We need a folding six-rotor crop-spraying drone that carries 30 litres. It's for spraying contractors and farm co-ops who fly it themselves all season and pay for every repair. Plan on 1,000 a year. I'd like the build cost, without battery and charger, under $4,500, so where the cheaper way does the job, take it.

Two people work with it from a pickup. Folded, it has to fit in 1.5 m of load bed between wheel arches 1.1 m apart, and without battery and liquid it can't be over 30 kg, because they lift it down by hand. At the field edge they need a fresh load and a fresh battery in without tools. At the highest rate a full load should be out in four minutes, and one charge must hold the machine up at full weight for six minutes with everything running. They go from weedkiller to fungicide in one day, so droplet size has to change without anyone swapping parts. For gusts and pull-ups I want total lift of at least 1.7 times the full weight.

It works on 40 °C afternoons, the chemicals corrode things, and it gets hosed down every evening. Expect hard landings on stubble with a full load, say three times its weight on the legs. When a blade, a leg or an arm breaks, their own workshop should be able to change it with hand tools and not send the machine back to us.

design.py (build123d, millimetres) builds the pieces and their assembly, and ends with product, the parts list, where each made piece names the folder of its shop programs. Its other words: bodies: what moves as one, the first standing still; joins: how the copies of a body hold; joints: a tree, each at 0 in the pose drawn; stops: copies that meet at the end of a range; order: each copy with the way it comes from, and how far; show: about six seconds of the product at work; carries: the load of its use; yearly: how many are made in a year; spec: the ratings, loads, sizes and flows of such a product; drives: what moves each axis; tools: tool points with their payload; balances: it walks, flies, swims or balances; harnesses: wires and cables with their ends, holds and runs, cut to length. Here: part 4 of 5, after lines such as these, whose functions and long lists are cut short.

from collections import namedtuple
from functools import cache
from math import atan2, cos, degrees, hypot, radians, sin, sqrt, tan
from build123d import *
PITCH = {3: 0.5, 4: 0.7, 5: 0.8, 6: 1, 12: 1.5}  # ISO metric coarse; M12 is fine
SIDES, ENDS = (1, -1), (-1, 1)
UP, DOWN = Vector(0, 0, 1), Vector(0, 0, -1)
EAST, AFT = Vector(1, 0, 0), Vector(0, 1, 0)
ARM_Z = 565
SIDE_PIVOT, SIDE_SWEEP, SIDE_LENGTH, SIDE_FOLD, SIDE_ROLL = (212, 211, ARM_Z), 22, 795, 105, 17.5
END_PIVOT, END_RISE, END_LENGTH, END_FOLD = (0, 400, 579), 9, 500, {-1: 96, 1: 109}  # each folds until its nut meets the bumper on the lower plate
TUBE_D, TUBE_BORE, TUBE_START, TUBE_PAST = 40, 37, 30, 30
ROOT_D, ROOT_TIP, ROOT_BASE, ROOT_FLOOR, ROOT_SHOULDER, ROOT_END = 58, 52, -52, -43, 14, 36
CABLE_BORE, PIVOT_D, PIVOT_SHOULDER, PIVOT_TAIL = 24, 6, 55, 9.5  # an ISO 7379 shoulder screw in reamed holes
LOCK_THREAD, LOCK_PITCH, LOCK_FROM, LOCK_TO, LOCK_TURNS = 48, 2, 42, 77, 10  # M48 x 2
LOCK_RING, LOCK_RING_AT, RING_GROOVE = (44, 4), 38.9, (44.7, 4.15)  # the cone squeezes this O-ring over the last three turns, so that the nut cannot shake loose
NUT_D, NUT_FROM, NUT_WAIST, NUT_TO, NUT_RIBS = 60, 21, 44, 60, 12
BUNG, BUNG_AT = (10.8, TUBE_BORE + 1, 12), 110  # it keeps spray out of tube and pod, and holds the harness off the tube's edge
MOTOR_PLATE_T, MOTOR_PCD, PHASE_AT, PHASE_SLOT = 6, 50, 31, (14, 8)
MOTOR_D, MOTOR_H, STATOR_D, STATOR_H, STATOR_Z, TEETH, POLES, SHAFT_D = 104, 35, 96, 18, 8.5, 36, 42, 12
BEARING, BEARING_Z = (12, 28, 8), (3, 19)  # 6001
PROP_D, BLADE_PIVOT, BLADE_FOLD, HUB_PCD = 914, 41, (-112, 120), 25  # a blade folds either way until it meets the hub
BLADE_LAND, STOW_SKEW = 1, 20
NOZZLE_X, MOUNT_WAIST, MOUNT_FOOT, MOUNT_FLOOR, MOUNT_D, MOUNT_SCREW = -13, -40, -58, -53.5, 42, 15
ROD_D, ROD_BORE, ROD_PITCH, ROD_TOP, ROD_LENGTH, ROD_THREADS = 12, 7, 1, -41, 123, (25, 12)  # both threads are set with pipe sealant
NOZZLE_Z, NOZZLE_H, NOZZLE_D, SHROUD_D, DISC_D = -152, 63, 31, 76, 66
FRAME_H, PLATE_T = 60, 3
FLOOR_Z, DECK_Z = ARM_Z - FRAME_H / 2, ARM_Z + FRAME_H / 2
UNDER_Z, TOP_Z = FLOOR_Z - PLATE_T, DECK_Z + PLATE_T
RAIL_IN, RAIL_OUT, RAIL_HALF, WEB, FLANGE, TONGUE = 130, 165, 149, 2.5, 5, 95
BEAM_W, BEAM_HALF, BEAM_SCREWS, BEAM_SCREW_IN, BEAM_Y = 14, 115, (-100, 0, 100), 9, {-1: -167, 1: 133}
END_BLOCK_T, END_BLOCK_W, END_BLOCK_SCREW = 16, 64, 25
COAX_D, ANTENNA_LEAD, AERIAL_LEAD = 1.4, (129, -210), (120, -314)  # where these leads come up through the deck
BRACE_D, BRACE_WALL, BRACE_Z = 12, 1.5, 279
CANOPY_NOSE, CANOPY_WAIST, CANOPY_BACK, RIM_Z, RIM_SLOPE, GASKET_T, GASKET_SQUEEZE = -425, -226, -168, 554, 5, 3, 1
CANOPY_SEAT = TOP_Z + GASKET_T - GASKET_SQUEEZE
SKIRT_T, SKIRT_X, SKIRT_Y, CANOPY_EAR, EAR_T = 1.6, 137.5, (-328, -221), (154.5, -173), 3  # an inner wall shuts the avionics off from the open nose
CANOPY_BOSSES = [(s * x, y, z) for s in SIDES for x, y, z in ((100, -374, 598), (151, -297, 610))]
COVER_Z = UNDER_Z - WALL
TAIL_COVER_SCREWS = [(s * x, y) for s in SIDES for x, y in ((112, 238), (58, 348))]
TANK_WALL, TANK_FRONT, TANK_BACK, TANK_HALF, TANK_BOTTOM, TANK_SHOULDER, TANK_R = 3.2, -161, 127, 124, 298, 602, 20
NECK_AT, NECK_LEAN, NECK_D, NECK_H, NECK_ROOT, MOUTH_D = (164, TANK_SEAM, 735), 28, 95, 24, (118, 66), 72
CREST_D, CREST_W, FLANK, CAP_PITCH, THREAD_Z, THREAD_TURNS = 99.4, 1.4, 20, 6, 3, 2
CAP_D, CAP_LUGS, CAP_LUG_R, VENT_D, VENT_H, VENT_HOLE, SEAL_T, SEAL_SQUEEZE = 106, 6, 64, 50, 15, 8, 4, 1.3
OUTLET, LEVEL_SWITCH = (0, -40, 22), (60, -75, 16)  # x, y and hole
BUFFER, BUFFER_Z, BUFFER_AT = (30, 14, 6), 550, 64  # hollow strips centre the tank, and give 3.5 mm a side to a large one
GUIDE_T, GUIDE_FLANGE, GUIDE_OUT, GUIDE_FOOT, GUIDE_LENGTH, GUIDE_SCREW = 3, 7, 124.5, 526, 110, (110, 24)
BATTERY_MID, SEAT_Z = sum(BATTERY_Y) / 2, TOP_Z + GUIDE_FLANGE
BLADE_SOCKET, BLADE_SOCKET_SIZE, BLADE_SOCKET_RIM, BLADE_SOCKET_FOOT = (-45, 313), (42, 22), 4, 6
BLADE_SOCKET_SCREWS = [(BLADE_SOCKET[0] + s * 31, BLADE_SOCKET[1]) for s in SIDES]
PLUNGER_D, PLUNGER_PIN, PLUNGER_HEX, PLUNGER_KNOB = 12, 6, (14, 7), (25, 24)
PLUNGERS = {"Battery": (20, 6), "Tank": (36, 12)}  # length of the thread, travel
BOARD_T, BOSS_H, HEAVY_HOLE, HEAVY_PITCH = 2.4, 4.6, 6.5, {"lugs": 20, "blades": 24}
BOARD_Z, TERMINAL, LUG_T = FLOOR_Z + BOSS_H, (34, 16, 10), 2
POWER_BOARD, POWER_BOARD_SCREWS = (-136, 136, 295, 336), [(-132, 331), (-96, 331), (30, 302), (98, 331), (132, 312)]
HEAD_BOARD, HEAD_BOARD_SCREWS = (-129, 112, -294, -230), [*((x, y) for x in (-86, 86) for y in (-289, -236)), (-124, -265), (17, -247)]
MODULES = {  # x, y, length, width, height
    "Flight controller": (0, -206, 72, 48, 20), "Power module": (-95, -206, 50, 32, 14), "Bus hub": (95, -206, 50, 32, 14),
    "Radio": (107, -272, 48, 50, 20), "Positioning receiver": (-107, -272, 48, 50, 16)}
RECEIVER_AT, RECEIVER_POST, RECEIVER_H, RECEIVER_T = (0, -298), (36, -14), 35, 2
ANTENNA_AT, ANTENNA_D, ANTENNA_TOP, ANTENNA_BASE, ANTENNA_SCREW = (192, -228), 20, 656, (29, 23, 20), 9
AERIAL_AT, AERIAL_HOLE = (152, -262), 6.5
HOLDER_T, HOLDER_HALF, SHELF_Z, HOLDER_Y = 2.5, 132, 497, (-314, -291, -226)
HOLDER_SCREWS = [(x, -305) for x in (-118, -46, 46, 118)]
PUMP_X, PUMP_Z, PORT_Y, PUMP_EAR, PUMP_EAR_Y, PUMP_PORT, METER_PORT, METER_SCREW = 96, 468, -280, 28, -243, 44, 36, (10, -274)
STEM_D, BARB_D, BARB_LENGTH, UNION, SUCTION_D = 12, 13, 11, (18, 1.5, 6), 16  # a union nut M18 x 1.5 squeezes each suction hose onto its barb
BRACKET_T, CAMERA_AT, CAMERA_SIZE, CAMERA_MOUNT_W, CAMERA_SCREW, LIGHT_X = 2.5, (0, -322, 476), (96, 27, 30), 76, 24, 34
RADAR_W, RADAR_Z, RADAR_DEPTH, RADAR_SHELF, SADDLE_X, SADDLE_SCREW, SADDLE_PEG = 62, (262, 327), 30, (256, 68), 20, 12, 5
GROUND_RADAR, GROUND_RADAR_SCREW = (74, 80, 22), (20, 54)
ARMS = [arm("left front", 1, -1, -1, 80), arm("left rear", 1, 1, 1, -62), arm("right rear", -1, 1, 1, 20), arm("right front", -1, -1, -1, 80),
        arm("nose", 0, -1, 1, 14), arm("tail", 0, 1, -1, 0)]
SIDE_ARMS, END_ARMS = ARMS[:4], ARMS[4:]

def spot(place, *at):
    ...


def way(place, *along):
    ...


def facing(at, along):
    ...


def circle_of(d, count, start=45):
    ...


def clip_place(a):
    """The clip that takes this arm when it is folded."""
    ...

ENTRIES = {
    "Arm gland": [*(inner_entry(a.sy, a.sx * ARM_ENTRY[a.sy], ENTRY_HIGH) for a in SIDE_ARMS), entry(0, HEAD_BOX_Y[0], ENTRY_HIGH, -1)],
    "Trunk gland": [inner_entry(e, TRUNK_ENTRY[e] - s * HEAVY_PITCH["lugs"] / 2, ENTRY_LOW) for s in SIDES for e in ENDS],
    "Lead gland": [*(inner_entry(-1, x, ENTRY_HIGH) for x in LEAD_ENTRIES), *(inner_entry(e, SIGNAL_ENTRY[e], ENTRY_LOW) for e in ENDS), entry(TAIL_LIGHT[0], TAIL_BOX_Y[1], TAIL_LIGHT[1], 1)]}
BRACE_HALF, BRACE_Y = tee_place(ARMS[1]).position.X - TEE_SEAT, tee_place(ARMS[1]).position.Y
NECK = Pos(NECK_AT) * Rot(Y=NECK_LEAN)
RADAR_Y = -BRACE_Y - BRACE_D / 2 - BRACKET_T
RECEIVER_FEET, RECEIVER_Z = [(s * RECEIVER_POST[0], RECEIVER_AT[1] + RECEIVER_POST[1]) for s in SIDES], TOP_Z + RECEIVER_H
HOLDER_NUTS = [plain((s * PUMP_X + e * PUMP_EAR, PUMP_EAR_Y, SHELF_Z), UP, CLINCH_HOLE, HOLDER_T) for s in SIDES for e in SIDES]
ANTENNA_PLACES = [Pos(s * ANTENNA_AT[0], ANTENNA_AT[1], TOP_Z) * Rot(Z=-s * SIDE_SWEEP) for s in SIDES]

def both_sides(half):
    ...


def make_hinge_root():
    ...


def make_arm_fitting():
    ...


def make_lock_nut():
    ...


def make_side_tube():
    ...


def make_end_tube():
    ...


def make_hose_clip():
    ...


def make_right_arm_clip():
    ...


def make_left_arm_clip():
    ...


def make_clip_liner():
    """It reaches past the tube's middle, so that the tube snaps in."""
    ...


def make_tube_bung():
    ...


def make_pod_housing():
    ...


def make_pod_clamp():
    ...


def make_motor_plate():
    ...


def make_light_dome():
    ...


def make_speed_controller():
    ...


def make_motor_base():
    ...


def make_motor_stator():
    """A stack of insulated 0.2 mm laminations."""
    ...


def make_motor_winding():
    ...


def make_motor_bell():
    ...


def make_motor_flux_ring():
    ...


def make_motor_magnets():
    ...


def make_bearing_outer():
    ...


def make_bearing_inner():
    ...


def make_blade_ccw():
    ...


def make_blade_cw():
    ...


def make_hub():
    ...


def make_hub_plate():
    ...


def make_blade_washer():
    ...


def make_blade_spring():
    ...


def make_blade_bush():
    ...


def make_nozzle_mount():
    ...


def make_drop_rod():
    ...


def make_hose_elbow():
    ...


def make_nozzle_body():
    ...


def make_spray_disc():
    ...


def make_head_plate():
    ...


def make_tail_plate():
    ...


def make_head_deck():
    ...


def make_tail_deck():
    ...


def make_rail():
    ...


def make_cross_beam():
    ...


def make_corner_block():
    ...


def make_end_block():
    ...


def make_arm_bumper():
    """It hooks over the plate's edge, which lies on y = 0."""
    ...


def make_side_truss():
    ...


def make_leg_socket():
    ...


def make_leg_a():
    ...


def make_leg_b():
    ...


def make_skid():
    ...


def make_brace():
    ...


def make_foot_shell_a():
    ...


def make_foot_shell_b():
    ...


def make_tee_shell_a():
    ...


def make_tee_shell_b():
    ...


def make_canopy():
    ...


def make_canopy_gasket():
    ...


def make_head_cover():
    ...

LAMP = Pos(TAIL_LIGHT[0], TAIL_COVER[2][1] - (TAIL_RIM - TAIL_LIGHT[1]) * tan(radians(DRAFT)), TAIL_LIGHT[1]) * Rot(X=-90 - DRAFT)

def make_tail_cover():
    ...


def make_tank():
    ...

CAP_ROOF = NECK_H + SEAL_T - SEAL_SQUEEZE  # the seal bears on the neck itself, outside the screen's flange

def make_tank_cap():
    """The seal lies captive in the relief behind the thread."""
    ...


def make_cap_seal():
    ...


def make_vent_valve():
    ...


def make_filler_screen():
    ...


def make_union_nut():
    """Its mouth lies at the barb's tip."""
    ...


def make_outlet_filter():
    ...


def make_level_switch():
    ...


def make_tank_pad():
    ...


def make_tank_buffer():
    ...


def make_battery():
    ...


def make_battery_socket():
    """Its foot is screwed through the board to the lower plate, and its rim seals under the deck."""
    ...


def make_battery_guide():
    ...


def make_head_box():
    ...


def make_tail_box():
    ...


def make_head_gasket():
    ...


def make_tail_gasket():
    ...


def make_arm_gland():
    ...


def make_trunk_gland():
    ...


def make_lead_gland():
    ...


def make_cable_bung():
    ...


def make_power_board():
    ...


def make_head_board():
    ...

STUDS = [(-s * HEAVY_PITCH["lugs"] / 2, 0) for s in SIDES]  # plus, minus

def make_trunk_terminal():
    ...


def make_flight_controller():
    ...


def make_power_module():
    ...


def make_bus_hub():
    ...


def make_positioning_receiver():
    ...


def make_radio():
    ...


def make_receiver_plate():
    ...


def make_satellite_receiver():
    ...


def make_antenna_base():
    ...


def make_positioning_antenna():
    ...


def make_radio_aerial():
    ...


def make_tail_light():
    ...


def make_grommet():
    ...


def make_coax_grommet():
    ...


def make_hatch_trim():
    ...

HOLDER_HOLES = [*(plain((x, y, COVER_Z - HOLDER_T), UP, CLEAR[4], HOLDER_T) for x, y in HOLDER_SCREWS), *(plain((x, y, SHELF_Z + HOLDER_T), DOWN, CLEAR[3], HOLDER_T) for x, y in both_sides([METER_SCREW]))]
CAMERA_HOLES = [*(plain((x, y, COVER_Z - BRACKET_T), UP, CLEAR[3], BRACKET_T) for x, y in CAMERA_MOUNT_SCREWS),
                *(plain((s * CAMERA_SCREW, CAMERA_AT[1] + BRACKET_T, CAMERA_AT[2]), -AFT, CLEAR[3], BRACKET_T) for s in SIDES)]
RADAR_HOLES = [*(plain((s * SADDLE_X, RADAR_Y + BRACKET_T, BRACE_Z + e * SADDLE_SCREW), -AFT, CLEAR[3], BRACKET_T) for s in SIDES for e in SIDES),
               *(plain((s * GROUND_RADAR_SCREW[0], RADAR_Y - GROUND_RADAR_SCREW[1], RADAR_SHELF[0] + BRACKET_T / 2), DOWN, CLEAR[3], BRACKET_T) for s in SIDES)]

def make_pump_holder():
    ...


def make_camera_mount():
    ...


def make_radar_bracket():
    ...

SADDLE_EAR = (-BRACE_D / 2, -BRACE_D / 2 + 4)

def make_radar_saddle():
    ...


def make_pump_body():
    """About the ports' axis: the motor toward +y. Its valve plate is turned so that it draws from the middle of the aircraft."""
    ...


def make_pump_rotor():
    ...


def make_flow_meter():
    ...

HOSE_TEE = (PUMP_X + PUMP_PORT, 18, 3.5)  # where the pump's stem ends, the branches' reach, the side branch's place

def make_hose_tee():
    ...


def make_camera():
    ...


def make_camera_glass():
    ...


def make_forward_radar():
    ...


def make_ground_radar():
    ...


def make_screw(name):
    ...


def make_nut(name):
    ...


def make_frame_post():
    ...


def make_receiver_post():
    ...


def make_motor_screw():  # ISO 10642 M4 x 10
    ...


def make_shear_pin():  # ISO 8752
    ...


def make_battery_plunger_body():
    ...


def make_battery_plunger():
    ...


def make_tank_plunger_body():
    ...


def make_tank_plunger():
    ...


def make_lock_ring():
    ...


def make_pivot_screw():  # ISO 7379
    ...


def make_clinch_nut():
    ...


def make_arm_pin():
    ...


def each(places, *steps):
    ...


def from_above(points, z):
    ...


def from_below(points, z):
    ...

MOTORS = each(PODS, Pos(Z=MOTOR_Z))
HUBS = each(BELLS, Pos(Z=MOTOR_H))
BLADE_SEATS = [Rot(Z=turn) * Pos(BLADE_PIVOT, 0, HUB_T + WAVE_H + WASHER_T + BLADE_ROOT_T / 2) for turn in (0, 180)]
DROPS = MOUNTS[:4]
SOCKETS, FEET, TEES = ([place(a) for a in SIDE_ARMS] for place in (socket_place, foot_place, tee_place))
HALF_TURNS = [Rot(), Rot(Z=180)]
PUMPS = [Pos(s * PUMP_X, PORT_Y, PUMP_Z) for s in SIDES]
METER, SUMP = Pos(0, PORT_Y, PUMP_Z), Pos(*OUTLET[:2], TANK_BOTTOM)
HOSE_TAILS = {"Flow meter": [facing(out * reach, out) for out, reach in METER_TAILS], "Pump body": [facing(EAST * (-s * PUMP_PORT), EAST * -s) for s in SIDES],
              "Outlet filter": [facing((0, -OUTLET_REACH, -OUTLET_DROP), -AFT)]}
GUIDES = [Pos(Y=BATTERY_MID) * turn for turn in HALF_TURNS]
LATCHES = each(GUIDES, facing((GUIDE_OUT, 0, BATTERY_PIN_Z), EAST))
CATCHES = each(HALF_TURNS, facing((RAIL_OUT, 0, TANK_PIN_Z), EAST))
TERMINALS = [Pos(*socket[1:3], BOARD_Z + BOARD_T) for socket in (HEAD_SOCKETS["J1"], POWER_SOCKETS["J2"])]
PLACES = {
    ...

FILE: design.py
    "Nozzle body": each(DROPS, Pos(Z=NOZZLE_Z)), "Spray disc": each(DROPS, Pos(Z=NOZZLE_Z)),
    "Pump body": PUMPS, "Pump rotor": PUMPS,
    "Pump screw": from_below([(h.at.X, h.at.Y) for h in HOLDER_NUTS], SHELF_Z - 5) + from_below(HOLDER_SCREWS, COVER_Z - HOLDER_T),
    "Clinch nut": [Pos(h.at + UP * HOLDER_T) for h in HOLDER_NUTS] + from_above(HOLDER_SCREWS, FLOOR_Z),
    "Hose tee": [Pos(s * HOSE_TEE[0], PORT_Y, PUMP_Z) * Rot(Y=90 - 90 * s) for s in SIDES],
    "Flow meter": [METER],
    "Union nut": [*each([METER], *HOSE_TAILS["Flow meter"]), *(pump * inlet for pump, inlet in zip(PUMPS, HOSE_TAILS["Pump body"])), *each([SUMP], *HOSE_TAILS["Outlet filter"])],
    "Tank pad": HALF_TURNS, "Tank plunger body": CATCHES, "Tank plunger": CATCHES,
    "Tank buffer": [*(Plane((s * RAIL_IN, e * BUFFER_AT, BUFFER_Z), x_dir=AFT, z_dir=EAST * -s).location for s in SIDES for e in ENDS),
                    *(Plane((s * BUFFER_AT, BEAM_Y[e], BUFFER_Z), x_dir=EAST, z_dir=AFT * -e).location for e in ENDS for s in SIDES)],
    "Tank cap": [NECK], "Cap seal": [NECK * Pos(Z=CAP_ROOF - SEAL_T)], "Vent valve": [NECK * Pos(Z=CAP_ROOF + VENT_H)], "Filler screen": [NECK * Pos(Z=NECK_H)],
    "Outlet filter": [SUMP], "Level switch": [Pos(*LEVEL_SWITCH[:2], TANK_BOTTOM)],
    # covers
    "Canopy gasket": [Pos(Z=TOP_Z)],
    "Canopy screw": [Pos(x, y, z - 3) * Rot(X=180) for x, y, z in CANOPY_BOSSES],
    "Ear screw": from_above(both_sides([CANOPY_EAR]), CANOPY_SEAT + EAR_T),
    "Cover screw": from_below(TAIL_COVER_SCREWS, COVER_Z),
    "Tail light": [LAMP],
    # battery bay
    "Battery guide": GUIDES,
    "Guide screw": each(GUIDES, *from_below([(GUIDE_SCREW[0], s * GUIDE_SCREW[1]) for s in SIDES], DECK_Z)),
    "Battery plunger body": LATCHES, "Battery plunger": LATCHES,
    "Battery socket": [Pos(*BLADE_SOCKET, BOARD_Z + BOARD_T)],
    "Connector screw": from_above(BLADE_SOCKET_SCREWS, BOARD_Z + BOARD_T + BLADE_SOCKET_FOOT),
    # electronics
    "Power board": [Pos(Z=BOARD_Z)], "Head board": [Pos(Z=BOARD_Z)],
    "Head gasket": [Pos(Z=DECK_Z - GASKET_T)], "Tail gasket": [Pos(Z=DECK_Z - GASKET_T)], **ENTRIES,
    "Cable bung": [END_ARMS[1].frame * facing((ROOT_BASE - END_BLOCK_T, 0, 0), -EAST)],
    "Trunk terminal": TERMINALS, "Lug screw": each(TERMINALS, *from_above(STUDS, TERMINAL[2] + LUG_T)),
    "Board screw": from_above(POWER_BOARD_SCREWS + HEAD_BOARD_SCREWS, BOARD_Z + BOARD_T),
    **{name: [Pos(x, y, TOP_Z)] for name, (x, y, *_) in MODULES.items()},
    "Receiver post": from_above(RECEIVER_FEET, TOP_Z),
    "Receiver plate": [Pos(*RECEIVER_AT, RECEIVER_Z)],
    "Receiver screw": from_below(RECEIVER_FEET, DECK_Z) + from_above(RECEIVER_FEET, RECEIVER_Z + RECEIVER_T),
    "Satellite receiver": [Pos(*RECEIVER_AT, RECEIVER_Z + RECEIVER_T)],
    "Antenna base": ANTENNA_PLACES, "Hatch trim": [Pos(Z=DECK_Z)],
    "Coax grommet": [p for at in (ANTENNA_AT, ANTENNA_LEAD, AERIAL_LEAD) for p in from_above(both_sides([at]), TOP_Z)],
    "Antenna screw": each(ANTENNA_PLACES, *from_below(both_sides([(ANTENNA_SCREW, 0)]), -PLATE_T)),
    "Positioning antenna": each(ANTENNA_PLACES, Pos(Z=ANTENNA_BASE[2])),
    "Radio aerial": from_above(both_sides([AERIAL_AT]), COVER_Z),
    "Camera": [Pos(CAMERA_AT)],
    "Camera glass": [Pos(CAMERA_AT) * Pos(x, 3 - CAMERA_SIZE[1]) for x in (-LIGHT_X, 0, LIGHT_X)],
    "Bracket screw": [facing(h.at, -h.along) for h in CAMERA_HOLES + HOLDER_HOLES[4:] + RADAR_HOLES[4:]],
    "Forward radar": [Pos(Y=RADAR_Y)],
    "Ground radar": [Pos(0, RADAR_Y, RADAR_SHELF[0] - BRACKET_T / 2)],
    "Radar saddle": [Plane((s * SADDLE_X, -BRACE_Y, BRACE_Z), x_dir=UP, z_dir=AFT).location for s in SIDES],
    "Saddle screw": [facing((h.at.X, SADDLE_EAR[1] - BRACE_Y, h.at.Z), AFT) for h in RADAR_HOLES[:4]],
}

SCREWS = {
    "Plate screw": "ISO7380 M4x8", "Deck screw": "ISO7380 M4x8", "Block screw": "ISO7380 M5x12", "Truss screw": "ISO7380 M4x8", "Clip screw": "ISO7380 M4x14",
    "Socket screw": "ISO4762 M5x16", "Leg bolt": "ISO7380 M4x40", "Foot bolt": "ISO7380 M4x35", "Tee bolt": "ISO7380 M3x35", "Brace bolt": "ISO7380 M3x25",
    "Root screw": "ISO4762 M5x20", "End root screw": "ISO4762 M5x25",
    "Pod screw": "ISO4762 M4x55", "Tube screw": "ISO7380 M4x10", "Motor screw": "ISO10642 M4x10", "Hub screw": "ISO4762 M3x30", "Blade screw": "ISO7380 M6x25",
    "Mount screw": "ISO7380 M3x10", "Pump screw": "ISO4762 M4x10", "Canopy screw": "TAPPING 3.5x13", "Ear screw": "ISO7380 M3x8", "Cover screw": "ISO7380 M3x6",
    "Guide screw": "ISO7380 M4x10", "Board screw": "ISO4762 M3x10", "Connector screw": "ISO4762 M3x16", "Lug screw": "ISO7380 M6x10", "Receiver screw": "ISO7380 M3x8",
    "Antenna screw": "TAPPING 2.9x13", "Bracket screw": "ISO7380 M3x8", "Saddle screw": "ISO4762 M3x12"}
LOCK_NUTS = {"Clip nut": "ISO10511 M4", "Leg nut": "ISO10511 M4", "Foot nut": "ISO10511 M4", "Tee nut": "ISO10511 M3", "Pivot nut": "ISO7040 M5", "Rod nut": "ISO4035 M12x1"}


def copies(name, piece=None):
    piece = piece or (make_screw(SCREWS[name]) if name in SCREWS else make_nut(LOCK_NUTS[name]))
    return [place * piece for place in PLACES[name]]


if __name__ == "__main__":
    assembly = Compound(children=[
        *copies("Head plate", make_head_plate()),  # Head plate
        *copies("Canopy", make_canopy()),  # Canopy
        *copies("Head cover", make_head_cover()),  # Head cover
        *copies("Tail cover", make_tail_cover()),  # Tail cover
        *copies("Tank", make_tank()),  # Tank
        *copies("Battery", make_battery()),  # Battery
        *copies("Pump holder", make_pump_holder()),  # Pump holder
        *copies("Camera mount", make_camera_mount()),  # Camera mount
        *copies("Radar bracket", make_radar_bracket()),  # Radar bracket
        *copies("Tail plate", make_tail_plate()),  # Tail plate
        *copies("Head deck", make_head_deck()),  # Head deck
        *copies("Tail deck", make_tail_deck()),  # Tail deck
        *copies("Rail", make_rail()),  # Rail
        *copies("Cross beam", make_cross_beam()),  # Cross beam
        *copies("Corner block", make_corner_block()),  # Corner block
        *copies("End block", make_end_block()),  # End block

        *copies("Frame post", make_frame_post()),  # Frame post
        *copies("Plate screw"),  # Plate screw
        *copies("Deck screw"),  # Deck screw
        *copies("Block screw"),  # Block screw
        *copies("Shear pin", make_shear_pin()),  # Shear pin
        *copies("Arm bumper", make_arm_bumper()),  # Arm bumper
        *copies("Side truss", make_side_truss()),  # Side truss
        *copies("Truss screw"),  # Truss screw
        *copies("Grommet", make_grommet()),  # Grommet
        *copies("Left arm clip", make_left_arm_clip()),  # Left arm clip
        *copies("Right arm clip", make_right_arm_clip()),  # Right arm clip
        *copies("Clip screw"),  # Clip screw
        *copies("Clip nut"),  # Clip nut
        *copies("Clip liner", make_clip_liner()),  # Clip liner
        *copies("Leg socket", make_leg_socket()),  # Leg socket
        *copies("Socket screw"),  # Socket screw
        *copies("Leg bolt"),  # Leg bolt
        *copies("Leg nut"),  # Leg nut
        *copies("Leg A", make_leg_a()),  # Leg A
        *copies("Leg B", make_leg_b()),  # Leg B
        *copies("Skid", make_skid()),  # Skid
        *copies("Foot shell A", make_foot_shell_a()),  # Foot shell A
        *copies("Foot shell B", make_foot_shell_b()),  # Foot shell B
        *copies("Foot bolt"),  # Foot bolt
        *copies("Foot nut"),  # Foot nut
        *copies("Brace", make_brace()),  # Brace
        *copies("Tee shell A", make_tee_shell_a()),  # Tee shell A
        *copies("Tee shell B", make_tee_shell_b()),  # Tee shell B
        *copies("Tee bolt"),  # Tee bolt
        *copies("Brace bolt"),  # Brace bolt
        *copies("Tee nut"),  # Tee nut
        *copies("Hinge root", make_hinge_root()),  # Hinge root
        *copies("Arm fitting", make_arm_fitting()),  # Arm fitting
        *copies("Lock nut", make_lock_nut()),  # Lock nut
        *copies("Root screw"),  # Root screw
        *copies("End root screw"),  # End root screw
        *copies("Lock ring", make_lock_ring()),  # Lock ring
        *copies("Pivot screw", make_pivot_screw()),  # Pivot screw
        *copies("Pivot nut"),  # Pivot nut
        *copies("Arm pin", make_arm_pin()),  # Arm pin
        *copies("Tube bung", make_tube_bung()),  # Tube bung
        *copies("Side tube", make_side_tube()),  # Side tube
        *copies("End tube", make_end_tube()),  # End tube
        *copies("Hose clip", make_hose_clip()),  # Hose clip
        *copies("Pod housing", make_pod_housing()),  # Pod housing
        *copies("Pod clamp", make_pod_clamp()),  # Pod clamp
        *copies("Speed controller", make_speed_controller()),  # Speed controller
        *copies("Motor plate", make_motor_plate()),  # Motor plate
        *copies("Light dome", make_light_dome()),  # Light dome
        *copies("Pod screw"),  # Pod screw
        *copies("Motor screw", make_motor_screw()),  # Motor screw
        *copies("Tube screw"),  # Tube screw
        *copies("Motor base", make_motor_base()),  # Motor base
        *copies("Motor stator", make_motor_stator()),  # Motor stator
        *copies("Motor winding", make_motor_winding()),  # Motor winding
        *copies("Motor bell", make_motor_bell()),  # Motor bell
        *copies("Motor flux ring", make_motor_flux_ring()),  # Motor flux ring
        *copies("Motor magnets", make_motor_magnets()),  # Motor magnets
        *copies("Bearing outer", make_bearing_outer()),  # Bearing outer
        *copies("Bearing inner", make_bearing_inner()),  # Bearing inner
        *copies("Hub", make_hub()),  # Hub
        *copies("Hub plate", make_hub_plate()),  # Hub plate
        *copies("Hub screw"),  # Hub screw
        *copies("Blade CCW", make_blade_ccw()),  # Blade CCW
        *copies("Blade CW", make_blade_cw()),  # Blade CW
        *copies("Blade washer", make_blade_washer()),  # Blade washer
        *copies("Blade bush", make_blade_bush()),  # Blade bush
        *copies("Blade spring", make_blade_spring()),  # Blade spring
        *copies("Blade screw"),  # Blade screw
        *copies("Nozzle mount", make_nozzle_mount()),  # Nozzle mount
        *copies("Mount screw"),  # Mount screw
        *copies("Drop rod", make_drop_rod()),  # Drop rod
        *copies("Rod nut"),  # Rod nut
        *copies("Hose elbow", make_hose_elbow()),  # Hose elbow
        *copies("Nozzle body", make_nozzle_body()),  # Nozzle body
        *copies("Spray disc", make_spray_disc()),  # Spray disc
        *copies("Pump body", make_pump_body()),  # Pump body
        *copies("Pump rotor", make_pump_rotor()),  # Pump rotor
        *copies("Pump screw"),  # Pump screw
        *copies("Clinch nut", make_clinch_nut()),  # Clinch nut
        *copies("Hose tee", make_hose_tee()),  # Hose tee
        *copies("Flow meter", make_flow_meter()),  # Flow meter
        *copies("Union nut", make_union_nut()),  # Union nut
        *copies("Tank pad", make_tank_pad()),  # Tank pad
        *copies("Tank buffer", make_tank_buffer()),  # Tank buffer
        *copies("Tank plunger body", make_tank_plunger_body()),  # Tank plunger body
        *copies("Tank plunger", make_tank_plunger()),  # Tank plunger
        *copies("Tank cap", make_tank_cap()),  # Tank cap
        *copies("Cap seal", make_cap_seal()),  # Cap seal
        *copies("Vent valve", make_vent_valve()),  # Vent valve
        *copies("Filler screen", make_filler_screen()),  # Filler screen
        *copies("Outlet filter", make_outlet_filter()),  # Outlet filter
        *copies("Level switch", make_level_switch()),  # Level switch
        *copies("Canopy gasket", make_canopy_gasket()),  # Canopy gasket
        *copies("Canopy screw"),  # Canopy screw
        *copies("Ear screw"),  # Ear screw
        *copies("Cover screw"),  # Cover screw
        *copies("Tail light", make_tail_light()),  # Tail light
        *copies("Battery guide", make_battery_guide()),  # Battery guide
        *copies("Guide screw"),  # Guide screw
        *copies("Battery plunger body", make_battery_plunger_body()),  # Battery plunger body
        *copies("Battery plunger", make_battery_plunger()),  # Battery plunger
        *copies("Connector screw"),  # Connector screw
        *copies("Battery socket", make_battery_socket()),  # Battery socket
        *copies("Power board", make_power_board()),  # Power board
        *copies("Head board", make_head_board()),  # Head board
        *copies("Head box", make_head_box()),  # Head box
        *copies("Tail box", make_tail_box()),  # Tail box
        *copies("Head gasket", make_head_gasket()),  # Head gasket
        *copies("Tail gasket", make_tail_gasket()),  # Tail gasket
        *copies("Arm gland", make_arm_gland()),  # Arm gland
        *copies("Trunk gland", make_trunk_gland()),  # Trunk gland
        *copies("Lead gland", make_lead_gland()),  # Lead gland
        *copies("Cable bung", make_cable_bung()),  # Cable bung
        *copies("Trunk terminal", make_trunk_terminal()),  # Trunk terminal
        *copies("Lug screw"),  # Lug screw
        *copies("Board screw"),  # Board screw
        *copies("Flight controller", make_flight_controller()),  # Flight controller
        *copies("Power module", make_power_module()),  # Power module
        *copies("Bus hub", make_bus_hub()),  # Bus hub
        *copies("Radio", make_radio()),  # Radio
        *copies("Positioning receiver", make_positioning_receiver()),  # Positioning receiver
        *copies("Receiver post", make_receiver_post()),  # Receiver post
        *copies("Receiver plate", make_receiver_plate()),  # Receiver plate
        *copies("Receiver screw"),  # Receiver screw
        *copies("Satellite receiver", make_satellite_receiver()),  # Satellite receiver
        *copies("Antenna base", make_antenna_base()),  # Antenna base
        *copies("Coax grommet", make_coax_grommet()),  # Coax grommet
        *copies("Hatch trim", make_hatch_trim()),  # Hatch trim
        *copies("Antenna screw"),  # Antenna screw
        *copies("Positioning antenna", make_positioning_antenna()),  # Positioning antenna
        *copies("Radio aerial", make_radio_aerial()),  # Radio aerial
        *copies("Camera", make_camera()),  # Camera
        *copies("Camera glass", make_camera_glass()),  # Camera glass
        *copies("Bracket screw"),  # Bracket screw
        *copies("Forward radar", make_forward_radar()),  # Forward radar
        *copies("Ground radar", make_ground_radar()),  # Ground radar
        *copies("Radar saddle", make_radar_saddle()),  # Radar saddle
        *copies("Saddle screw"),  # Saddle screw
    ])


# ---------------------------------------------------------------- the product
def every(*names):
    return [f"{name}-{k + 1}" for name in names for k in range(len(PLACES[name]))]


def share(k, count, *names):
    """The copies of these pieces that belong to the k-th of count like units."""
    return [copy for name in names for n in [len(PLACES[name]) // count] for copy in every(name)[k * n:(k + 1) * n]]


def xyz(v):
    return [round(c, 4) for c in Vector(v)]


def put(what, along=None, travel=40):
    step = {"put": [what] if isinstance(what, str) else what}
    return step if along is None else {**step, "from": xyz(along), "travel": travel}


def drive_in(names):
    """Screws and nuts go in along their own axes; those that lie parallel share a step."""
    steps = {}
    for copy in names:
        name, _, k = copy.rpartition("-")
        length = float(SCREWS[name].split("x")[1]) if name in SCREWS else {"Pivot screw": PIVOT_SHOULDER + PIVOT_TAIL, "Union nut": BARB_LENGTH + UNION[2], "Cable bung": END_BLOCK_T}.get(name, 10)
        along = way(PLACES[name][int(k) - 1], UP)
        steps.setdefault((name, *xyz(along)), put([], along, length + 2))["put"].append(copy)
    return list(steps.values())


def group(name, steps, along, travel):
    return [{"group": name, "steps": steps}, put("@" + name, along, travel)]


def thread(male, d, pitch, start, end):
    return {"male": male, "d": d, "pitch": pitch, "from": xyz(start), "to": xyz(end)}


def female(d, starts, along, depth):
    return [thread(False, d, PITCH[d], at, Vector(at) + along * depth) for at in starts]


def tail_threads(name):
    d, pitch, depth = UNION
    return [thread(True, d, pitch, spot(p, 0, 0, -BARB_LENGTH), spot(p, 0, 0, -BARB_LENGTH - depth - 1)) for p in HOSE_TAILS[name]]


def made(material, finish, *names):
    return {name: {"folder": name.lower().replace(" ", "_"), "material": material, "finish": finish} for name in names}


def bought(what, material, finish, grams, **more):
    return {"bought": what, "material": material, "finish": finish, "grams": grams, **more}


def tube_of(k):
    return f"Side tube-{k + 1}" if k < 4 else f"End tube-{k - 3}"


def blades_of(k):
    like = [a for a in ARMS if a.spin == ARMS[k].spin]
    return share(like.index(ARMS[k]), 3, "Blade CCW" if ARMS[k].spin > 0 else "Blade CW")


BLACK, DARK, GREY = "#1d1e20 plastic", "#222326 anodised aluminium", "#3c3e42 anodised aluminium"
MOTOR = "brushless outrunner motor 9618, 100 KV, 51.8 V 1600 W, with two 6001 bearings"
NOZZLE = "centrifugal spray nozzle with anti-drip valve, brushless motor and driver, 51.8 V 40 W"
PUMP = "brushless diaphragm pump with motor and driver, 5 l/min, 51.8 V 60 W"
PLUNGER = {name: f"stainless index plunger M12x1.5 x {length} with rest position, 6 mm pin, {travel} mm travel, spring 9 to 25 N" for name, (length, travel) in PLUNGERS.items()}
TUBE = "carbon fibre tube 40 x 37 x {} with a glass outer ply, drilled, cut edges sealed"
BOXES = dict(zip(ENDS, every("Head box", "Tail box")))
CLIPS = every("Left arm clip", "Right arm clip")
LEGS = ["Leg A-1", "Leg B-1", "Leg A-2", "Leg B-2"]

pieces = {
    **made("aluminium 5052-H32", DARK, "Side truss", "Hub plate", "Pump holder", "Camera mount", "Radar bracket"),
    **made("phenolic laminate", BLACK, "Receiver plate"),
    **made("aluminium 6063-T6", DARK, "Rail", "Cross beam", "Battery guide"),
    **made("aluminium 6061-T6", DARK, "Head plate", "Tail plate", "Head deck", "Tail deck", "Corner block", "End block", "Drop rod", "Arm fitting", "Motor plate"),
    **made("aluminium 6061-T6", GREY, "Leg A", "Leg B", "Skid", "Brace"),
    **made("aluminium A380", "#303134 paint", "Hinge root", "Lock nut", "Hub"),
    **made("aluminium A380", "#1d1e20 paint", "Pod housing", "Pod clamp", "Leg socket"),
    **made("PA6-GF30", BLACK, "Left arm clip", "Right arm clip", "Foot shell A", "Foot shell B", "Tee shell A", "Tee shell B", "Nozzle mount",
           "Head cover", "Tail cover", "Antenna base", "Radar saddle"),
    **made("PA6-GF30 V0", BLACK, "Head box", "Tail box"),
    **made("PA6-GF30", "#34363f plastic", "Blade CCW", "Blade CW"),
    **made("TPU", BLACK, "Hose clip"), **made("PC", "clear", "Light dome"), **made("PC-ABS", "#d81e2c plastic", "Canopy"),
    **made("HDPE", "#d2d2d2 plastic", "Tank"), **made("PP", BLACK, "Tank cap"),
    **made("rubber EPDM", "black rubber", "Tank pad", "Clip liner"), **made("foam", "black foam", "Cap seal", "Tube bung", "Canopy gasket", "Head gasket", "Tail gasket"),  # closed-cell EPDM
    **made("FR4", "green plastic", "Power board", "Head board"),
    **{name: {"bought": size, "finish": "stainless steel"} for name, size in {**SCREWS, **LOCK_NUTS}.items()},
    "Blade washer": bought("nylon washer 16.5 x 28 x 1", "nylon", BLACK, 0.5),
    "Blade spring": bought("wave washer 16.5 x 26 x 0.3, free height 2, 150 N at 1", "stainless steel", "steel", 0.8),
    "Lock ring": {"bought": "ORING {}x{}".format(*LOCK_RING)}, "Clinch nut": {"bought": "CLINCH M4"},
    "Pivot screw": bought("shoulder screw 6 x 55, M5, ISO 7379", "stainless steel", "stainless steel", 16, threads=[thread(True, 5, PITCH[5], (0, 0, 0), (0, 0, -PIVOT_TAIL))]),
    "Shear pin": bought("slotted spring pin 6 x 10, ISO 8752, stainless", "stainless steel", "stainless steel", 1.4),
    "Arm bumper": bought("rubber edge bumper for 3 mm sheet, 28 long", "rubber EPDM", "black rubber", 2),
    "Tank buffer": bought("self-adhesive hollow D strip 14 x 6, 30 long", "rubber EPDM", "black rubber", 1.2),
    **{f"{name} plunger body": bought(PLUNGER[name], "stainless steel", "stainless steel", grams, threads=[thread(True, PLUNGER_D, PITCH[PLUNGER_D], (0, 0, 0), (0, 0, -PLUNGERS[name][0]))])
       for name, grams in zip(PLUNGERS, (16, 26))},
    **{f"{name} plunger": bought(PLUNGER[name], "stainless steel", BLACK, grams) for name, grams in zip(PLUNGERS, (16, 21))},
    "Arm pin": bought("grooved pin 4 x 8, ISO 8740, stainless", "stainless steel", "stainless steel", 0.8),
    "Side tube": bought(TUBE.format(SIDE_LENGTH + TUBE_PAST - TUBE_START), "carbon fibre", "#68696b plastic", 225),
    "End tube": bought(TUBE.format(END_LENGTH + TUBE_PAST - TUBE_START), "carbon fibre", "#68696b plastic", 141),
    "Motor base": bought(MOTOR, "aluminium", DARK, 100, threads=female(4, circle_of(MOTOR_PCD, 4), UP, 5)),
    "Motor stator": bought(MOTOR, "electrical steel NO20", "steel", 370),
    "Motor winding": bought(MOTOR, "copper", "copper", 210),
    "Motor bell": bought(MOTOR, "aluminium", DARK, 105, threads=female(3, [(x, y, MOTOR_H) for x, y in circle_of(HUB_PCD, 4)], DOWN, 6)),
    "Motor flux ring": bought(MOTOR, "mild steel S235", "#222326 paint", 100),
    "Motor magnets": bought(MOTOR, "magnet NdFeB", "nickel", 63),
    "Bearing outer": bought(MOTOR, "steel", "steel", 15),
    "Bearing inner": bought(MOTOR, "steel", "steel", 7),
    "Speed controller": bought("potted FOC speed controller 14S 120 A with navigation lamp", "aluminium", DARK, 190),
    "Blade bush": bought("hard-anodised aluminium spacer sleeve 6.1 x 16 x 15", "aluminium", GREY, 7),
    "Nozzle body": bought(NOZZLE, "PA6-GF30", BLACK, 105, threads=[thread(False, ROD_D, ROD_PITCH, (0, 0, 0), (0, 0, -ROD_THREADS[1]))]),
    "Spray disc": bought(NOZZLE, "acetal (POM)", "#45464a plastic", 45),
    "Hose elbow": bought("push-in elbow, female M12x1, 8 mm hose, 10 bar", "acetal (POM)", "#c8c8c8 plastic", 9,
                         threads=[thread(False, ROD_D, ROD_PITCH, (0, 0, 0), (0, 0, ROD_TOP - MOUNT_FLOOR))]),
    "Pump body": bought(PUMP, "PA6-GF30", BLACK, 260, threads=tail_threads("Pump body")),
    "Pump rotor": bought(PUMP, "stainless steel", "steel", 110),
    "Hose tee": bought("push-in tee for 8 mm hose with O-ring and swivel nut M18x1.5, 10 bar", "acetal (POM)", BLACK, 12,
                       threads=[thread(False, *UNION[:2], (-BARB_LENGTH - UNION[2], 0, 0), (1 - BARB_LENGTH, 0, 0))]),
    "Flow meter": bought("two-way flow meter 12 V 0.5 W, CAN, 12 mm barbs", "acetal (POM)", BLACK, 85,
                         threads=female(3, [(x, y - PORT_Y, SHELF_Z - PUMP_Z) for x, y in both_sides([METER_SCREW])], DOWN, 8) + tail_threads("Flow meter")),
    "Union nut": bought("hose union nut M18x1.5 for 16 x 12 hose", "acetal (POM)", BLACK, 4,
                        threads=[thread(False, *UNION[:2], (0, 0, -BARB_LENGTH - UNION[2]), (0, 0, 1 - BARB_LENGTH))]),
    "Outlet filter": bought("spin-weld tank outlet with screw-out 50 mesh strainer and self-closing coupling for 12 mm hose", "HDPE", BLACK, 30, threads=tail_threads("Outlet filter")),
    "Level switch": bought("spin-weld float level sensor 12 V", "HDPE", BLACK, 15),
    "Filler screen": bought("filler strainer basket for a 72 mm mouth", "PP", "white plastic", 16),
    "Vent valve": bought("duckbill air inlet valve for an 8 mm hole in a 3 mm wall", "rubber EPDM", "black rubber", 0.5),
    "Battery": bought("lithium polymer smart battery 14S 51.8 V 28 Ah with BMS protection, thermistor, fuse, power switch and floating contacts", "PC-ABS", "#55575b plastic", 10000),
    "Battery socket": bought("flanged battery blade socket 300 A, 600 A for 10 s, with data contacts, for soldering", "PBT-GF30", BLACK, 125),
    "Trunk terminal": bought("two-pole board terminal M6, 200 A, 400 A for 10 s, tinned brass on an insulating base", "brass", "tin", 32, threads=female(6, [(x, y, TERMINAL[2]) for x, y in STUDS], DOWN, 9.5)),
    "Frame post": bought("hexagon standoff M4 x 60, female-female, 7 across flats, aluminium", "aluminium", "aluminium", 5,
                         threads=female(4, [(0, 0, 0)], UP, 12) + female(4, [(0, 0, FRAME_H)], DOWN, 12)),
    "Receiver post": bought("hexagon standoff M3 x 35, female-female, 5.5 across flats, aluminium", "aluminium", "aluminium", 2,
                            threads=female(3, [(0, 0, 0)], UP, 10) + female(3, [(0, 0, RECEIVER_H)], DOWN, 10)),
    "Arm gland": bought("snap-in membrane grommet IP67 with cable grip, 25 mm hole, cable 9 to 13", "rubber EPDM", "black rubber", 5),
    "Trunk gland": bought("snap-in membrane grommet IP67 with cable grip, 16 mm hole, cable 7 to 10", "rubber EPDM", "black rubber", 2),
    "Lead gland": bought("snap-in membrane grommet IP67 with cable grip, 12 mm hole, cable 3 to 6", "rubber EPDM", "black rubber", 1.3),
    "Cable bung": bought("sealing bung with cable grip for a 24 mm bore, cable 9 to 13", "rubber EPDM", "black rubber", 6),
    "Grommet": bought("narrow-lipped rubber cable bush 15 x 20 x 3", "rubber", "black rubber", 1.6),
    "Coax grommet": bought("slit sealing grommet for 1.4 mm cable, 8 mm hole", "rubber", "black rubber", 0.3),
    "Hatch trim": bought("narrow-lipped rubber grommet strip for 3 mm sheet, 260 long", "rubber EPDM", "black rubber", 2.2),
    "Flight controller": bought("flight controller with inertial unit and barometer, 5 V 3 W", "aluminium", DARK, 90),
    "Power module": bought("power module, 14S in, 12 V 3 A and 5 V 3 A out", "aluminium", DARK, 42),
    "Bus hub": bought("CAN hub 12 V 0.5 W", "aluminium", DARK, 35),
    "Radio": bought("fan-cooled radio and video link 12 V 6 W", "aluminium", DARK, 70),
    "Positioning receiver": bought("dual-antenna RTK receiver 5 V 2 W", "aluminium", DARK, 60),
    "Satellite receiver": bought("GNSS and compass module 5 V 0.5 W", "ABS", BLACK, 38),
    "Positioning antenna": bought("helical RTK antenna 20 x 38 with lead", "ASA", BLACK, 20),
    "Radio aerial": bought("2.4 GHz stub aerial with barbed snap-in seat and lead", "TPE", BLACK, 8),
    "Tail light": bought("silicone-potted snap-in LED status lamp 12 V 1 W for a 12 mm hole", "silicone", "clear", 6),
    "Camera": bought("FPV camera with twin LED lights, 12 V 8 W", "aluminium", DARK, 110, threads=female(3, both_sides([(CAMERA_SCREW, 0)]), -AFT, 8)),
    "Camera glass": bought("FPV camera with twin LED lights, 12 V 8 W", "glass", "white plastic", 3),
    "Forward radar": bought("24 GHz obstacle radar 12 V 2 W, CAN", "ASA", "#2c2d30 plastic", 120, threads=female(3, [(h.at.X, 0, h.at.Z) for h in RADAR_HOLES[:4]], -AFT, 8)),
    "Ground radar": bought("24 GHz terrain radar 12 V 2 W, CAN", "ASA", "#2c2d30 plastic", 110,
                           threads=female(3, both_sides([(GROUND_RADAR_SCREW[0], -GROUND_RADAR_SCREW[1])]), DOWN, 8)),
}
pieces["Arm fitting"]["threads"] = [thread(True, LOCK_THREAD, LOCK_PITCH, (LOCK_TO, 0, 0), (LOCK_FROM, 0, 0))]
pieces["Lock nut"]["threads"] = [thread(False, LOCK_THREAD, LOCK_PITCH, (LOCK_FROM, 0, 0), (NUT_TO, 0, 0))]
pieces["Drop rod"]["threads"] = [thread(True, ROD_D, ROD_PITCH, (0, 0, 0), (0, 0, -ROD_THREADS[0])), thread(True, ROD_D, ROD_PITCH, (0, 0, -ROD_LENGTH), (0, 0, ROD_THREADS[1] - ROD_LENGTH))]

STATOR, ROTOR = ("Motor base", "Motor stator", "Motor winding", "Bearing outer"), ("Motor bell", "Motor flux ring", "Motor magnets", "Bearing inner")
DROP = ("Drop rod", "Rod nut", "Hose elbow", "Nozzle body")
bodies = {"frame": [], "cap": ["Tank cap-1", "Cap seal-1", "Vent valve-1"], "battery": ["Battery-1"]}
joints, stops, drives = [], [], []
joins = [["Cap seal-1", "Tank cap-1", "snap"], ["Vent valve-1", "Tank cap-1", "snap"], ["Outlet filter-1", "Tank-1", "weld"], ["Level switch-1", "Tank-1", "weld"],
         ["Filler screen-1", "Tank-1", "rests"], ["Battery socket-1", "Power board-1", "solder"], ["Tail light-1", "Tail cover-1", "snap"], ["Canopy gasket-1", "Head deck-1", "glue"],
         ["Hatch trim-1", "Head deck-1", "snap"], *([nut, sheet, "press"] for k, sheet in enumerate(("Pump holder-1", "Head plate-1")) for nut in share(k, 2, "Clinch nut")),
         ["Satellite receiver-1", "Receiver plate-1", "glue"], *([f"{name}-1", "Head deck-1", "glue"] for name in MODULES)]  # the avionics sit on peelable foam tape
joins += [[seal, BOXES[1 if p.position.Y > 0 else -1], "snap"] for name, places in ENTRIES.items() for seal, p in zip(every(name), places)]
joins += [["Tail box-1", "End block-2", "glue"], ["Cable bung-1", "End block-2", "press"], *([grommet, "Head deck-1", "snap"] for grommet in every("Coax grommet"))]
joins += [[buffer, host, "glue"] for k, host in enumerate(every("Rail", "Cross beam")) for buffer in share(k, 4, "Tank buffer")]
for k, (e, half) in enumerate(zip(ENDS, ("Head", "Tail"))):
    hosts = every("Rail") + [block for a, block in zip(ARMS, every("Corner block", "End block")) if a.sy == e]
    for sheet, pins in ((f"{half} plate-1", share(k, 4, "Shear pin")), (f"{half} deck-1", share(k + 2, 4, "Shear pin"))):
        joins += [[pin, other, "press"] for pin, host in zip(pins, hosts) for other in (host, sheet)]
    joins += [[f"Arm bumper-{k + 1}", f"{half} plate-1", "glue"], [f"{half} gasket-1", f"{half} deck-1", "glue"], [f"Trunk terminal-{k + 1}", every("Head board", "Power board")[k], "solder"]]


def joint(name, kind, on, moves, place, along, **more):
    joints.append({"name": name, "type": kind, "on": on, "moves": moves, "at": xyz(place.position), "axis": xyz(way(place, along)), **more})


def ready_to_fold(a):
    """The nut run back, and both blades laid back along the arm, turned a little away from the body."""
    turn = (-a.sx * a.sy * STOW_SKEW - a.blades) % 180 - 90
    first = 90 if sin(radians(a.blades + turn)) > 0 else -90
    return {f"{a.name} lock": 360 * LOCK_TURNS, f"{a.name} rotor": a.spin * turn, f"{a.name} blade pivot 1": first, f"{a.name} blade pivot 2": -first}


for k, a in enumerate(ARMS):
    n, boom, rotor = k + 1, f"{a.name} arm", f"{a.name} propeller"
    bodies[boom] = [tube_of(k), *share(k, 6, "Arm fitting", "Arm pin", "Tube bung", "Lock ring", "Hose clip", "Pod housing", "Pod clamp", "Speed controller", "Motor plate", "Light dome",
                                       "Pod screw", "Tube screw", "Motor screw", "Nozzle mount", "Mount screw", *STATOR)]
    bodies[f"{a.name} nut"] = [f"Lock nut-{n}"]
    bodies[rotor] = share(k, 6, *ROTOR, "Hub", "Hub plate", "Hub screw", "Blade bush", "Blade washer", "Blade spring", "Blade screw")
    joins += [[tube_of(k), f"Arm fitting-{n}", "glue"], [f"Light dome-{n}", f"Pod housing-{n}", "glue"], [f"Arm pin-{n}", f"Arm fitting-{n}", "press"],
              [f"Speed controller-{n}", f"Motor plate-{n}", "glue"], *([soft, tube_of(k), "press"] for soft in share(k, 6, "Hose clip", "Tube bung"))]  # heat-conducting compound beds the controller in its housing
    first = ready_to_fold(a)
    if a.sx and a.sy < 0:  # a front arm folds over the rear one
        rear = next(b for b in SIDE_ARMS if (b.sx, b.sy) == (a.sx, 1))
        first = {**ready_to_fold(rear), f"{rear.name} fold": rear.fold, **first}
    # the nut holds the open arm; folded, a side arm snaps into its clip's liner and an end arm hangs by its weight, with a bumper to stop its swing
    joint(f"{a.name} fold", "hinge", "frame", boom, a.hinge, AFT, range=[0, a.fold], after=first, holds_by=[f"Lock nut-{n}", f"Hinge root-{n}"])
    joint(f"{a.name} lock", "screw", boom, f"{a.name} nut", a.hinge * Pos(X=NUT_WAIST), EAST, pitch=LOCK_PITCH, range=[0, 360 * LOCK_TURNS], holds_by=[f"Lock ring-{n}", f"Lock nut-{n}"])
    joint(f"{a.name} rotor", "hinge", boom, rotor, MOTORS[k] * Pos(Z=BEARING_Z[1]), UP * a.spin)
    stops.append({"joint": f"{a.name} fold", "at": 0, "between": [f"Arm fitting-{n}", f"Hinge root-{n}"]})
    drives.append({"joint": f"{a.name} rotor", "by": [f"Motor stator-{n}", f"Motor magnets-{n}"], "rated": 5, "peak": 11, "speed": 25800})  # 0.095 N m an ampere, 4,300 rpm
    for j, blade in enumerate(blades_of(k)):
        bodies[f"{a.name} blade {j + 1}"] = [blade]
        joint(f"{a.name} blade pivot {j + 1}", "hinge", rotor, f"{a.name} blade {j + 1}", HUBS[k] * BLADE_SEATS[j], UP, range=sorted(a.spin * end for end in BLADE_FOLD), holds_by=[f"Blade washer-{4 * k + 2 * j + 1}", blade])
    if a.sx:
        bodies[boom] += share(k, 4, *DROP)
        bodies[f"{a.name} disc"] = [f"Spray disc-{n}"]
        joins.append([f"Clip liner-{n}", CLIPS[k], "glue"])
        joint(f"{a.name} atomiser", "hinge", boom, f"{a.name} disc", DROPS[k] * Pos(Z=NOZZLE_Z - 56), UP)
        stops.append({"joint": f"{a.name} fold", "at": a.fold, "between": [tube_of(k), f"Clip liner-{n}"]})
        drives.append({"joint": f"{a.name} atomiser", "by": [f"Nozzle body-{n}", f"Spray disc-{n}"], "rated": 0.025, "peak": 0.06, "speed": 72000})
    else:
        stops.append({"joint": f"{a.name} fold", "at": a.fold, "between": [f"Lock nut-{n}", f"Arm bumper-{n - 4}"]})

for k, side in enumerate(("left", "right")):
    n = k + 1
    bodies[f"{side} pump rotor"] = [f"Pump rotor-{n}"]
    joint(f"{side} pump", "hinge", "frame", f"{side} pump rotor", PUMPS[k] * Pos(Y=27), AFT)
    for name, lock, places in (("Battery", "latch", LATCHES), ("Tank", "catch", CATCHES)):
        pin = f"{side} {name.lower()} {lock}"
        bodies[pin] = [f"{name} plunger-{n}"]
        joint(f"{side} {lock}", "slide", "frame", pin, places[k], UP, range=[0, PLUNGERS[name][1]], holds_by=[f"{name} plunger-{n}", f"{name} plunger body-{n}"])
        stops.append({"joint": f"{side} {lock}", "at": 0, "between": [f"{name} plunger-{n}", f"{name} plunger body-{n}"]})
    drives.append({"joint": f"{side} pump", "by": [f"Pump body-{n}", f"Pump rotor-{n}"], "rated": 0.13, "peak": 0.3, "speed": 21000})
    joins += [[f"Tank pad-{n}", f"Rail-{n}", "glue"], ["Tank-1", f"Tank pad-{n}", "rests"],
              [f"Positioning antenna-{n}", f"Antenna base-{n}", "glue"], [f"Radio aerial-{n}", "Head cover-1", "snap"], [f"Grommet-{n}", "Head plate-1", "snap"]]
joint("filler", "screw", "frame", "cap", NECK, UP, pitch=CAP_PITCH, range=[0, 360 * (THREAD_TURNS + 1)], comes_out=True)
joint("battery lift", "slide", "frame", "battery", Pos(0, BATTERY_MID, ARM_Z), UP, range=[0, 220], comes_out=True, holds_by=["Battery plunger-1", "Battery-1"],
      after={f"{side} latch": PLUNGERS["Battery"][1] for side in ("left", "right")})
stops.append({"joint": "battery lift", "at": 0, "between": ["Battery-1", "Battery guide-1"]})


# ---------------------------------------------------------------- order of assembly
# Every screw that goes into metal without a lock nut takes medium threadlocker.
# The pod screws clamp the tube: a gap stays between the halves.
def frame_steps():
    steps = [put("Head plate-1"), put(every("Clinch nut")[4:], UP), put(every("Rail"), UP), put("Tail plate-1", DOWN), put(every("Cross beam", "Frame post"), UP, 70), *drive_in(every("Plate screw")),
             *(put(share(k, 2, "Tank plunger body", "Tank plunger"), EAST * s, 55) for k, s in enumerate(SIDES)), put(every("Grommet"), UP, 10), put(every("Head box", "Tail box"), UP, 70),
             *group("power board", [put("Power board-1"), put(["Battery socket-1", "Trunk terminal-2"], UP)], UP, 70), *group("head board", [put("Head board-1"), put("Trunk terminal-1", UP)], UP, 70),
             *drive_in(every("Board screw", "Connector screw", *ENTRIES, "Lug screw"))]
    for k, (a, block) in enumerate(zip(ARMS, every("Corner block", "End block"))):
        screws = every("Root screw", "End root screw")[4 * k:4 * k + 4] + (every("Cable bung") if a.name == "tail" else [])
        steps += group(f"{a.name} root", [put(block), put(f"Hinge root-{k + 1}", way(a.frame, EAST)), *drive_in(screws)], UP, 80)
    return [*steps, *drive_in(every("Block screw")[12:] + share(0, 2, "Shear pin")), put(every("Leg socket"), DOWN), *drive_in(every("Socket screw")),
            *(put(f"Arm bumper-{k + 1}", AFT * e, 12) for k, e in enumerate(ENDS))]


def past_plungers(name, step):
    """Both plungers are drawn back for this step."""
    return {**step, "aside": {pin: xyz(EAST * (s * PLUNGERS[name][1])) for pin, s in zip(every(f"{name} plunger"), SIDES)}}


def gear_steps():
    steps = []
    for s, side in enumerate(("left", "right")):
        frame = [put(f"Skid-{s + 1}")]
        for k in (2 * s, 2 * s + 1):
            up = way(FEET[k], UP)
            frame += [put(f"Foot shell B-{k + 1}", -up), put(LEGS[k], up), put(f"Foot shell A-{k + 1}", up), *drive_in(share(k, 4, "Foot bolt", "Foot nut"))]
        steps += group(f"{side} skid", frame, DOWN, 70)
    for left, right in ((1, 4), (2, 3)):
        up = way(TEES[left - 1], UP)
        steps += [put([f"Tee shell B-{left}", f"Tee shell A-{right}"], -up), put(f"Brace-{left}", up), put([f"Tee shell A-{left}", f"Tee shell B-{right}"], up)]
    return [*steps, *drive_in(every("Tee bolt", "Brace bolt", "Tee nut")), *({"put": [f"Side truss-{k + 1}"], "path": [[0, 0, -45], [-s * 40, 0, 0]]} for k, s in enumerate(SIDES)),
            *drive_in(every("Truss screw", "Leg bolt", "Leg nut"))]


def clip_steps(k, a):
    steps = [put(CLIPS[k]), put(f"Clip liner-{k + 1}", way(clip_place(a), UP), 20)]
    return [*group(f"{a.name} clip", steps, UP * -a.sy, 30), *drive_in(share(k, 4, "Clip screw", "Clip nut"))]


def arm_steps(k, a):
    n, out, up = k + 1, way(a.frame, EAST), way(a.frame, UP)
    motor = [put(share(k, 6, *STATOR, *ROTOR)), put(f"Motor plate-{n}", -up), *drive_in(share(k, 6, "Motor screw")), put(f"Speed controller-{n}", -up)]
    steps = [put(f"Arm fitting-{n}"), put(f"Lock ring-{n}", -out, 55), put(f"Lock nut-{n}", out, 100), put(tube_of(k), out, 90), *drive_in([f"Arm pin-{n}"]),
             put(f"Tube bung-{n}", -out, BUNG_AT + 20)]
    steps += [put(clip, out, a.length) for clip in share(k, 6, "Hose clip")]
    steps += [put(f"Pod housing-{n}", up), *drive_in(share(k, 6, "Tube screw")), *group(f"{a.name} motor", motor, up, 70),
              put(f"Light dome-{n}", out), put(f"Pod clamp-{n}", -up), *drive_in(share(k, 6, "Pod screw"))]
    if a.sx:
        drop = [put(f"Nozzle mount-{n}"), put(f"Hose elbow-{n}", up), put(f"Drop rod-{n}", -up), put(f"Rod nut-{n}", -up, ROD_LENGTH)]
        steps += [*group(f"{a.name} drop", drop, -up, 30), *drive_in(share(k, 6, "Mount screw")), put(share(k, 4, "Nozzle body", "Spray disc"), -up, 20)]
    else:
        steps += [put(f"Nozzle mount-{n}", -up), *drive_in(share(k, 6, "Mount screw"))]
    return [*group(f"{a.name} arm", steps, out, 70), *drive_in(share(k, 6, "Pivot screw", "Pivot nut"))]


def deck_steps():
    head = [put("Head deck-1"), put("Head gasket-1", DOWN), put(every("Coax grommet", "Hatch trim"), UP, 10),
            put(every("Antenna base", "Receiver post", "Canopy gasket"), UP), *drive_in(every("Antenna screw") + every("Receiver screw")[:2]),
            put(every(*MODULES, "Positioning antenna"), UP)]
    tail = [put("Tail deck-1"), put("Tail gasket-1", DOWN), put(every("Battery guide"), UP, 90), *drive_in(every("Guide screw")), *clip_steps(0, ARMS[0]), *clip_steps(3, ARMS[3])]
    return [*group("head deck", head, UP, 60), *group("tail deck", tail, UP, 110), *drive_in(every("Deck screw") + every("Block screw")[:12] + share(1, 2, "Shear pin")),
            *(put(share(k, 2, "Battery plunger body", "Battery plunger"), EAST * s, 28) for k, s in enumerate(SIDES)),
            put("Receiver plate-1", UP), *drive_in(every("Receiver screw")[2:]), put("Satellite receiver-1", UP), put("Canopy-1", UP, 170), *drive_in(every("Canopy screw", "Ear screw"))]


def equipment_steps():
    small = every("Bracket screw")
    pumps = [put("Pump holder-1"), put(every("Clinch nut")[:4], UP), put("Flow meter-1", DOWN), *drive_in(small[4:6] + every("Union nut")[:3])]
    for k, (s, side) in enumerate(zip(SIDES, ("left", "right"))):  # each pump slides along the shelf into its feed hose
        pumps += group(f"{side} pump", [put(share(k, 2, "Pump body", "Pump rotor")), *drive_in([f"Union nut-{k + 4}"]), put(f"Hose tee-{k + 1}", EAST * s)], EAST * s, 80)
    pumps += drive_in(every("Pump screw")[:4])
    return [*group("head cover", [put("Head cover-1"), put(every("Radio aerial"), DOWN)], DOWN, 100), put("Camera mount-1", DOWN), *drive_in(small[:2]),
            put(every("Camera", "Camera glass"), -AFT), *drive_in(small[2:4]),
            *group("pump module", pumps, DOWN, 80), *drive_in(every("Pump screw")[4:]),
            put("Tail cover-1", DOWN, 90), *drive_in(every("Cover screw")), put("Tail light-1", way(LAMP, UP)),
            *group("radars", [put("Radar bracket-1"), put("Ground radar-1", DOWN), *drive_in(small[6:]), put("Forward radar-1", -AFT)], -AFT, 60),
            put(every("Radar saddle"), AFT), *drive_in(every("Saddle screw"))]


def propeller_steps(k, a):
    up, washers = way(a.frame, UP), share(k, 6, "Blade washer")
    stack = [share(k, 6, "Blade bush"), share(k, 6, "Blade spring"), washers[::2], blades_of(k), washers[1::2], f"Hub plate-{k + 1}"]
    steps = [put(f"Hub-{k + 1}"), *(put(layer, up) for layer in stack), *drive_in(share(k, 6, "Blade screw"))]
    return [*group(f"{a.name} propeller", steps, up, 40), *drive_in(share(k, 6, "Hub screw"))]


order = [
    *frame_steps(), *gear_steps(), *(step for k, a in enumerate(ARMS) for step in arm_steps(k, a)),
    *clip_steps(1, ARMS[1]), *clip_steps(2, ARMS[2]), *equipment_steps(), *deck_steps(),
    put(every("Tank pad"), UP), *drive_in(every("Tank buffer")),
    {"group": "tank", "steps": [put("Tank-1"), put(every("Outlet filter", "Level switch"), DOWN, 60), *drive_in(["Union nut-6"]), put("Filler screen-1", way(NECK, UP), 70)]},
    past_plungers("Tank", put("@tank", UP, 450)),
    {"group": "cap", "steps": [put("Tank cap-1"), put("Cap seal-1", way(NECK, DOWN)), put("Vent valve-1", way(NECK, UP))]},
    {**put("@cap", way(NECK, UP), 25), "lead": CAP_PITCH, "at": xyz(NECK_AT)},
    *(step for k, a in enumerate(ARMS) for step in propeller_steps(k, a)),
    past_plungers("Battery", put("Battery-1", UP, 220))]
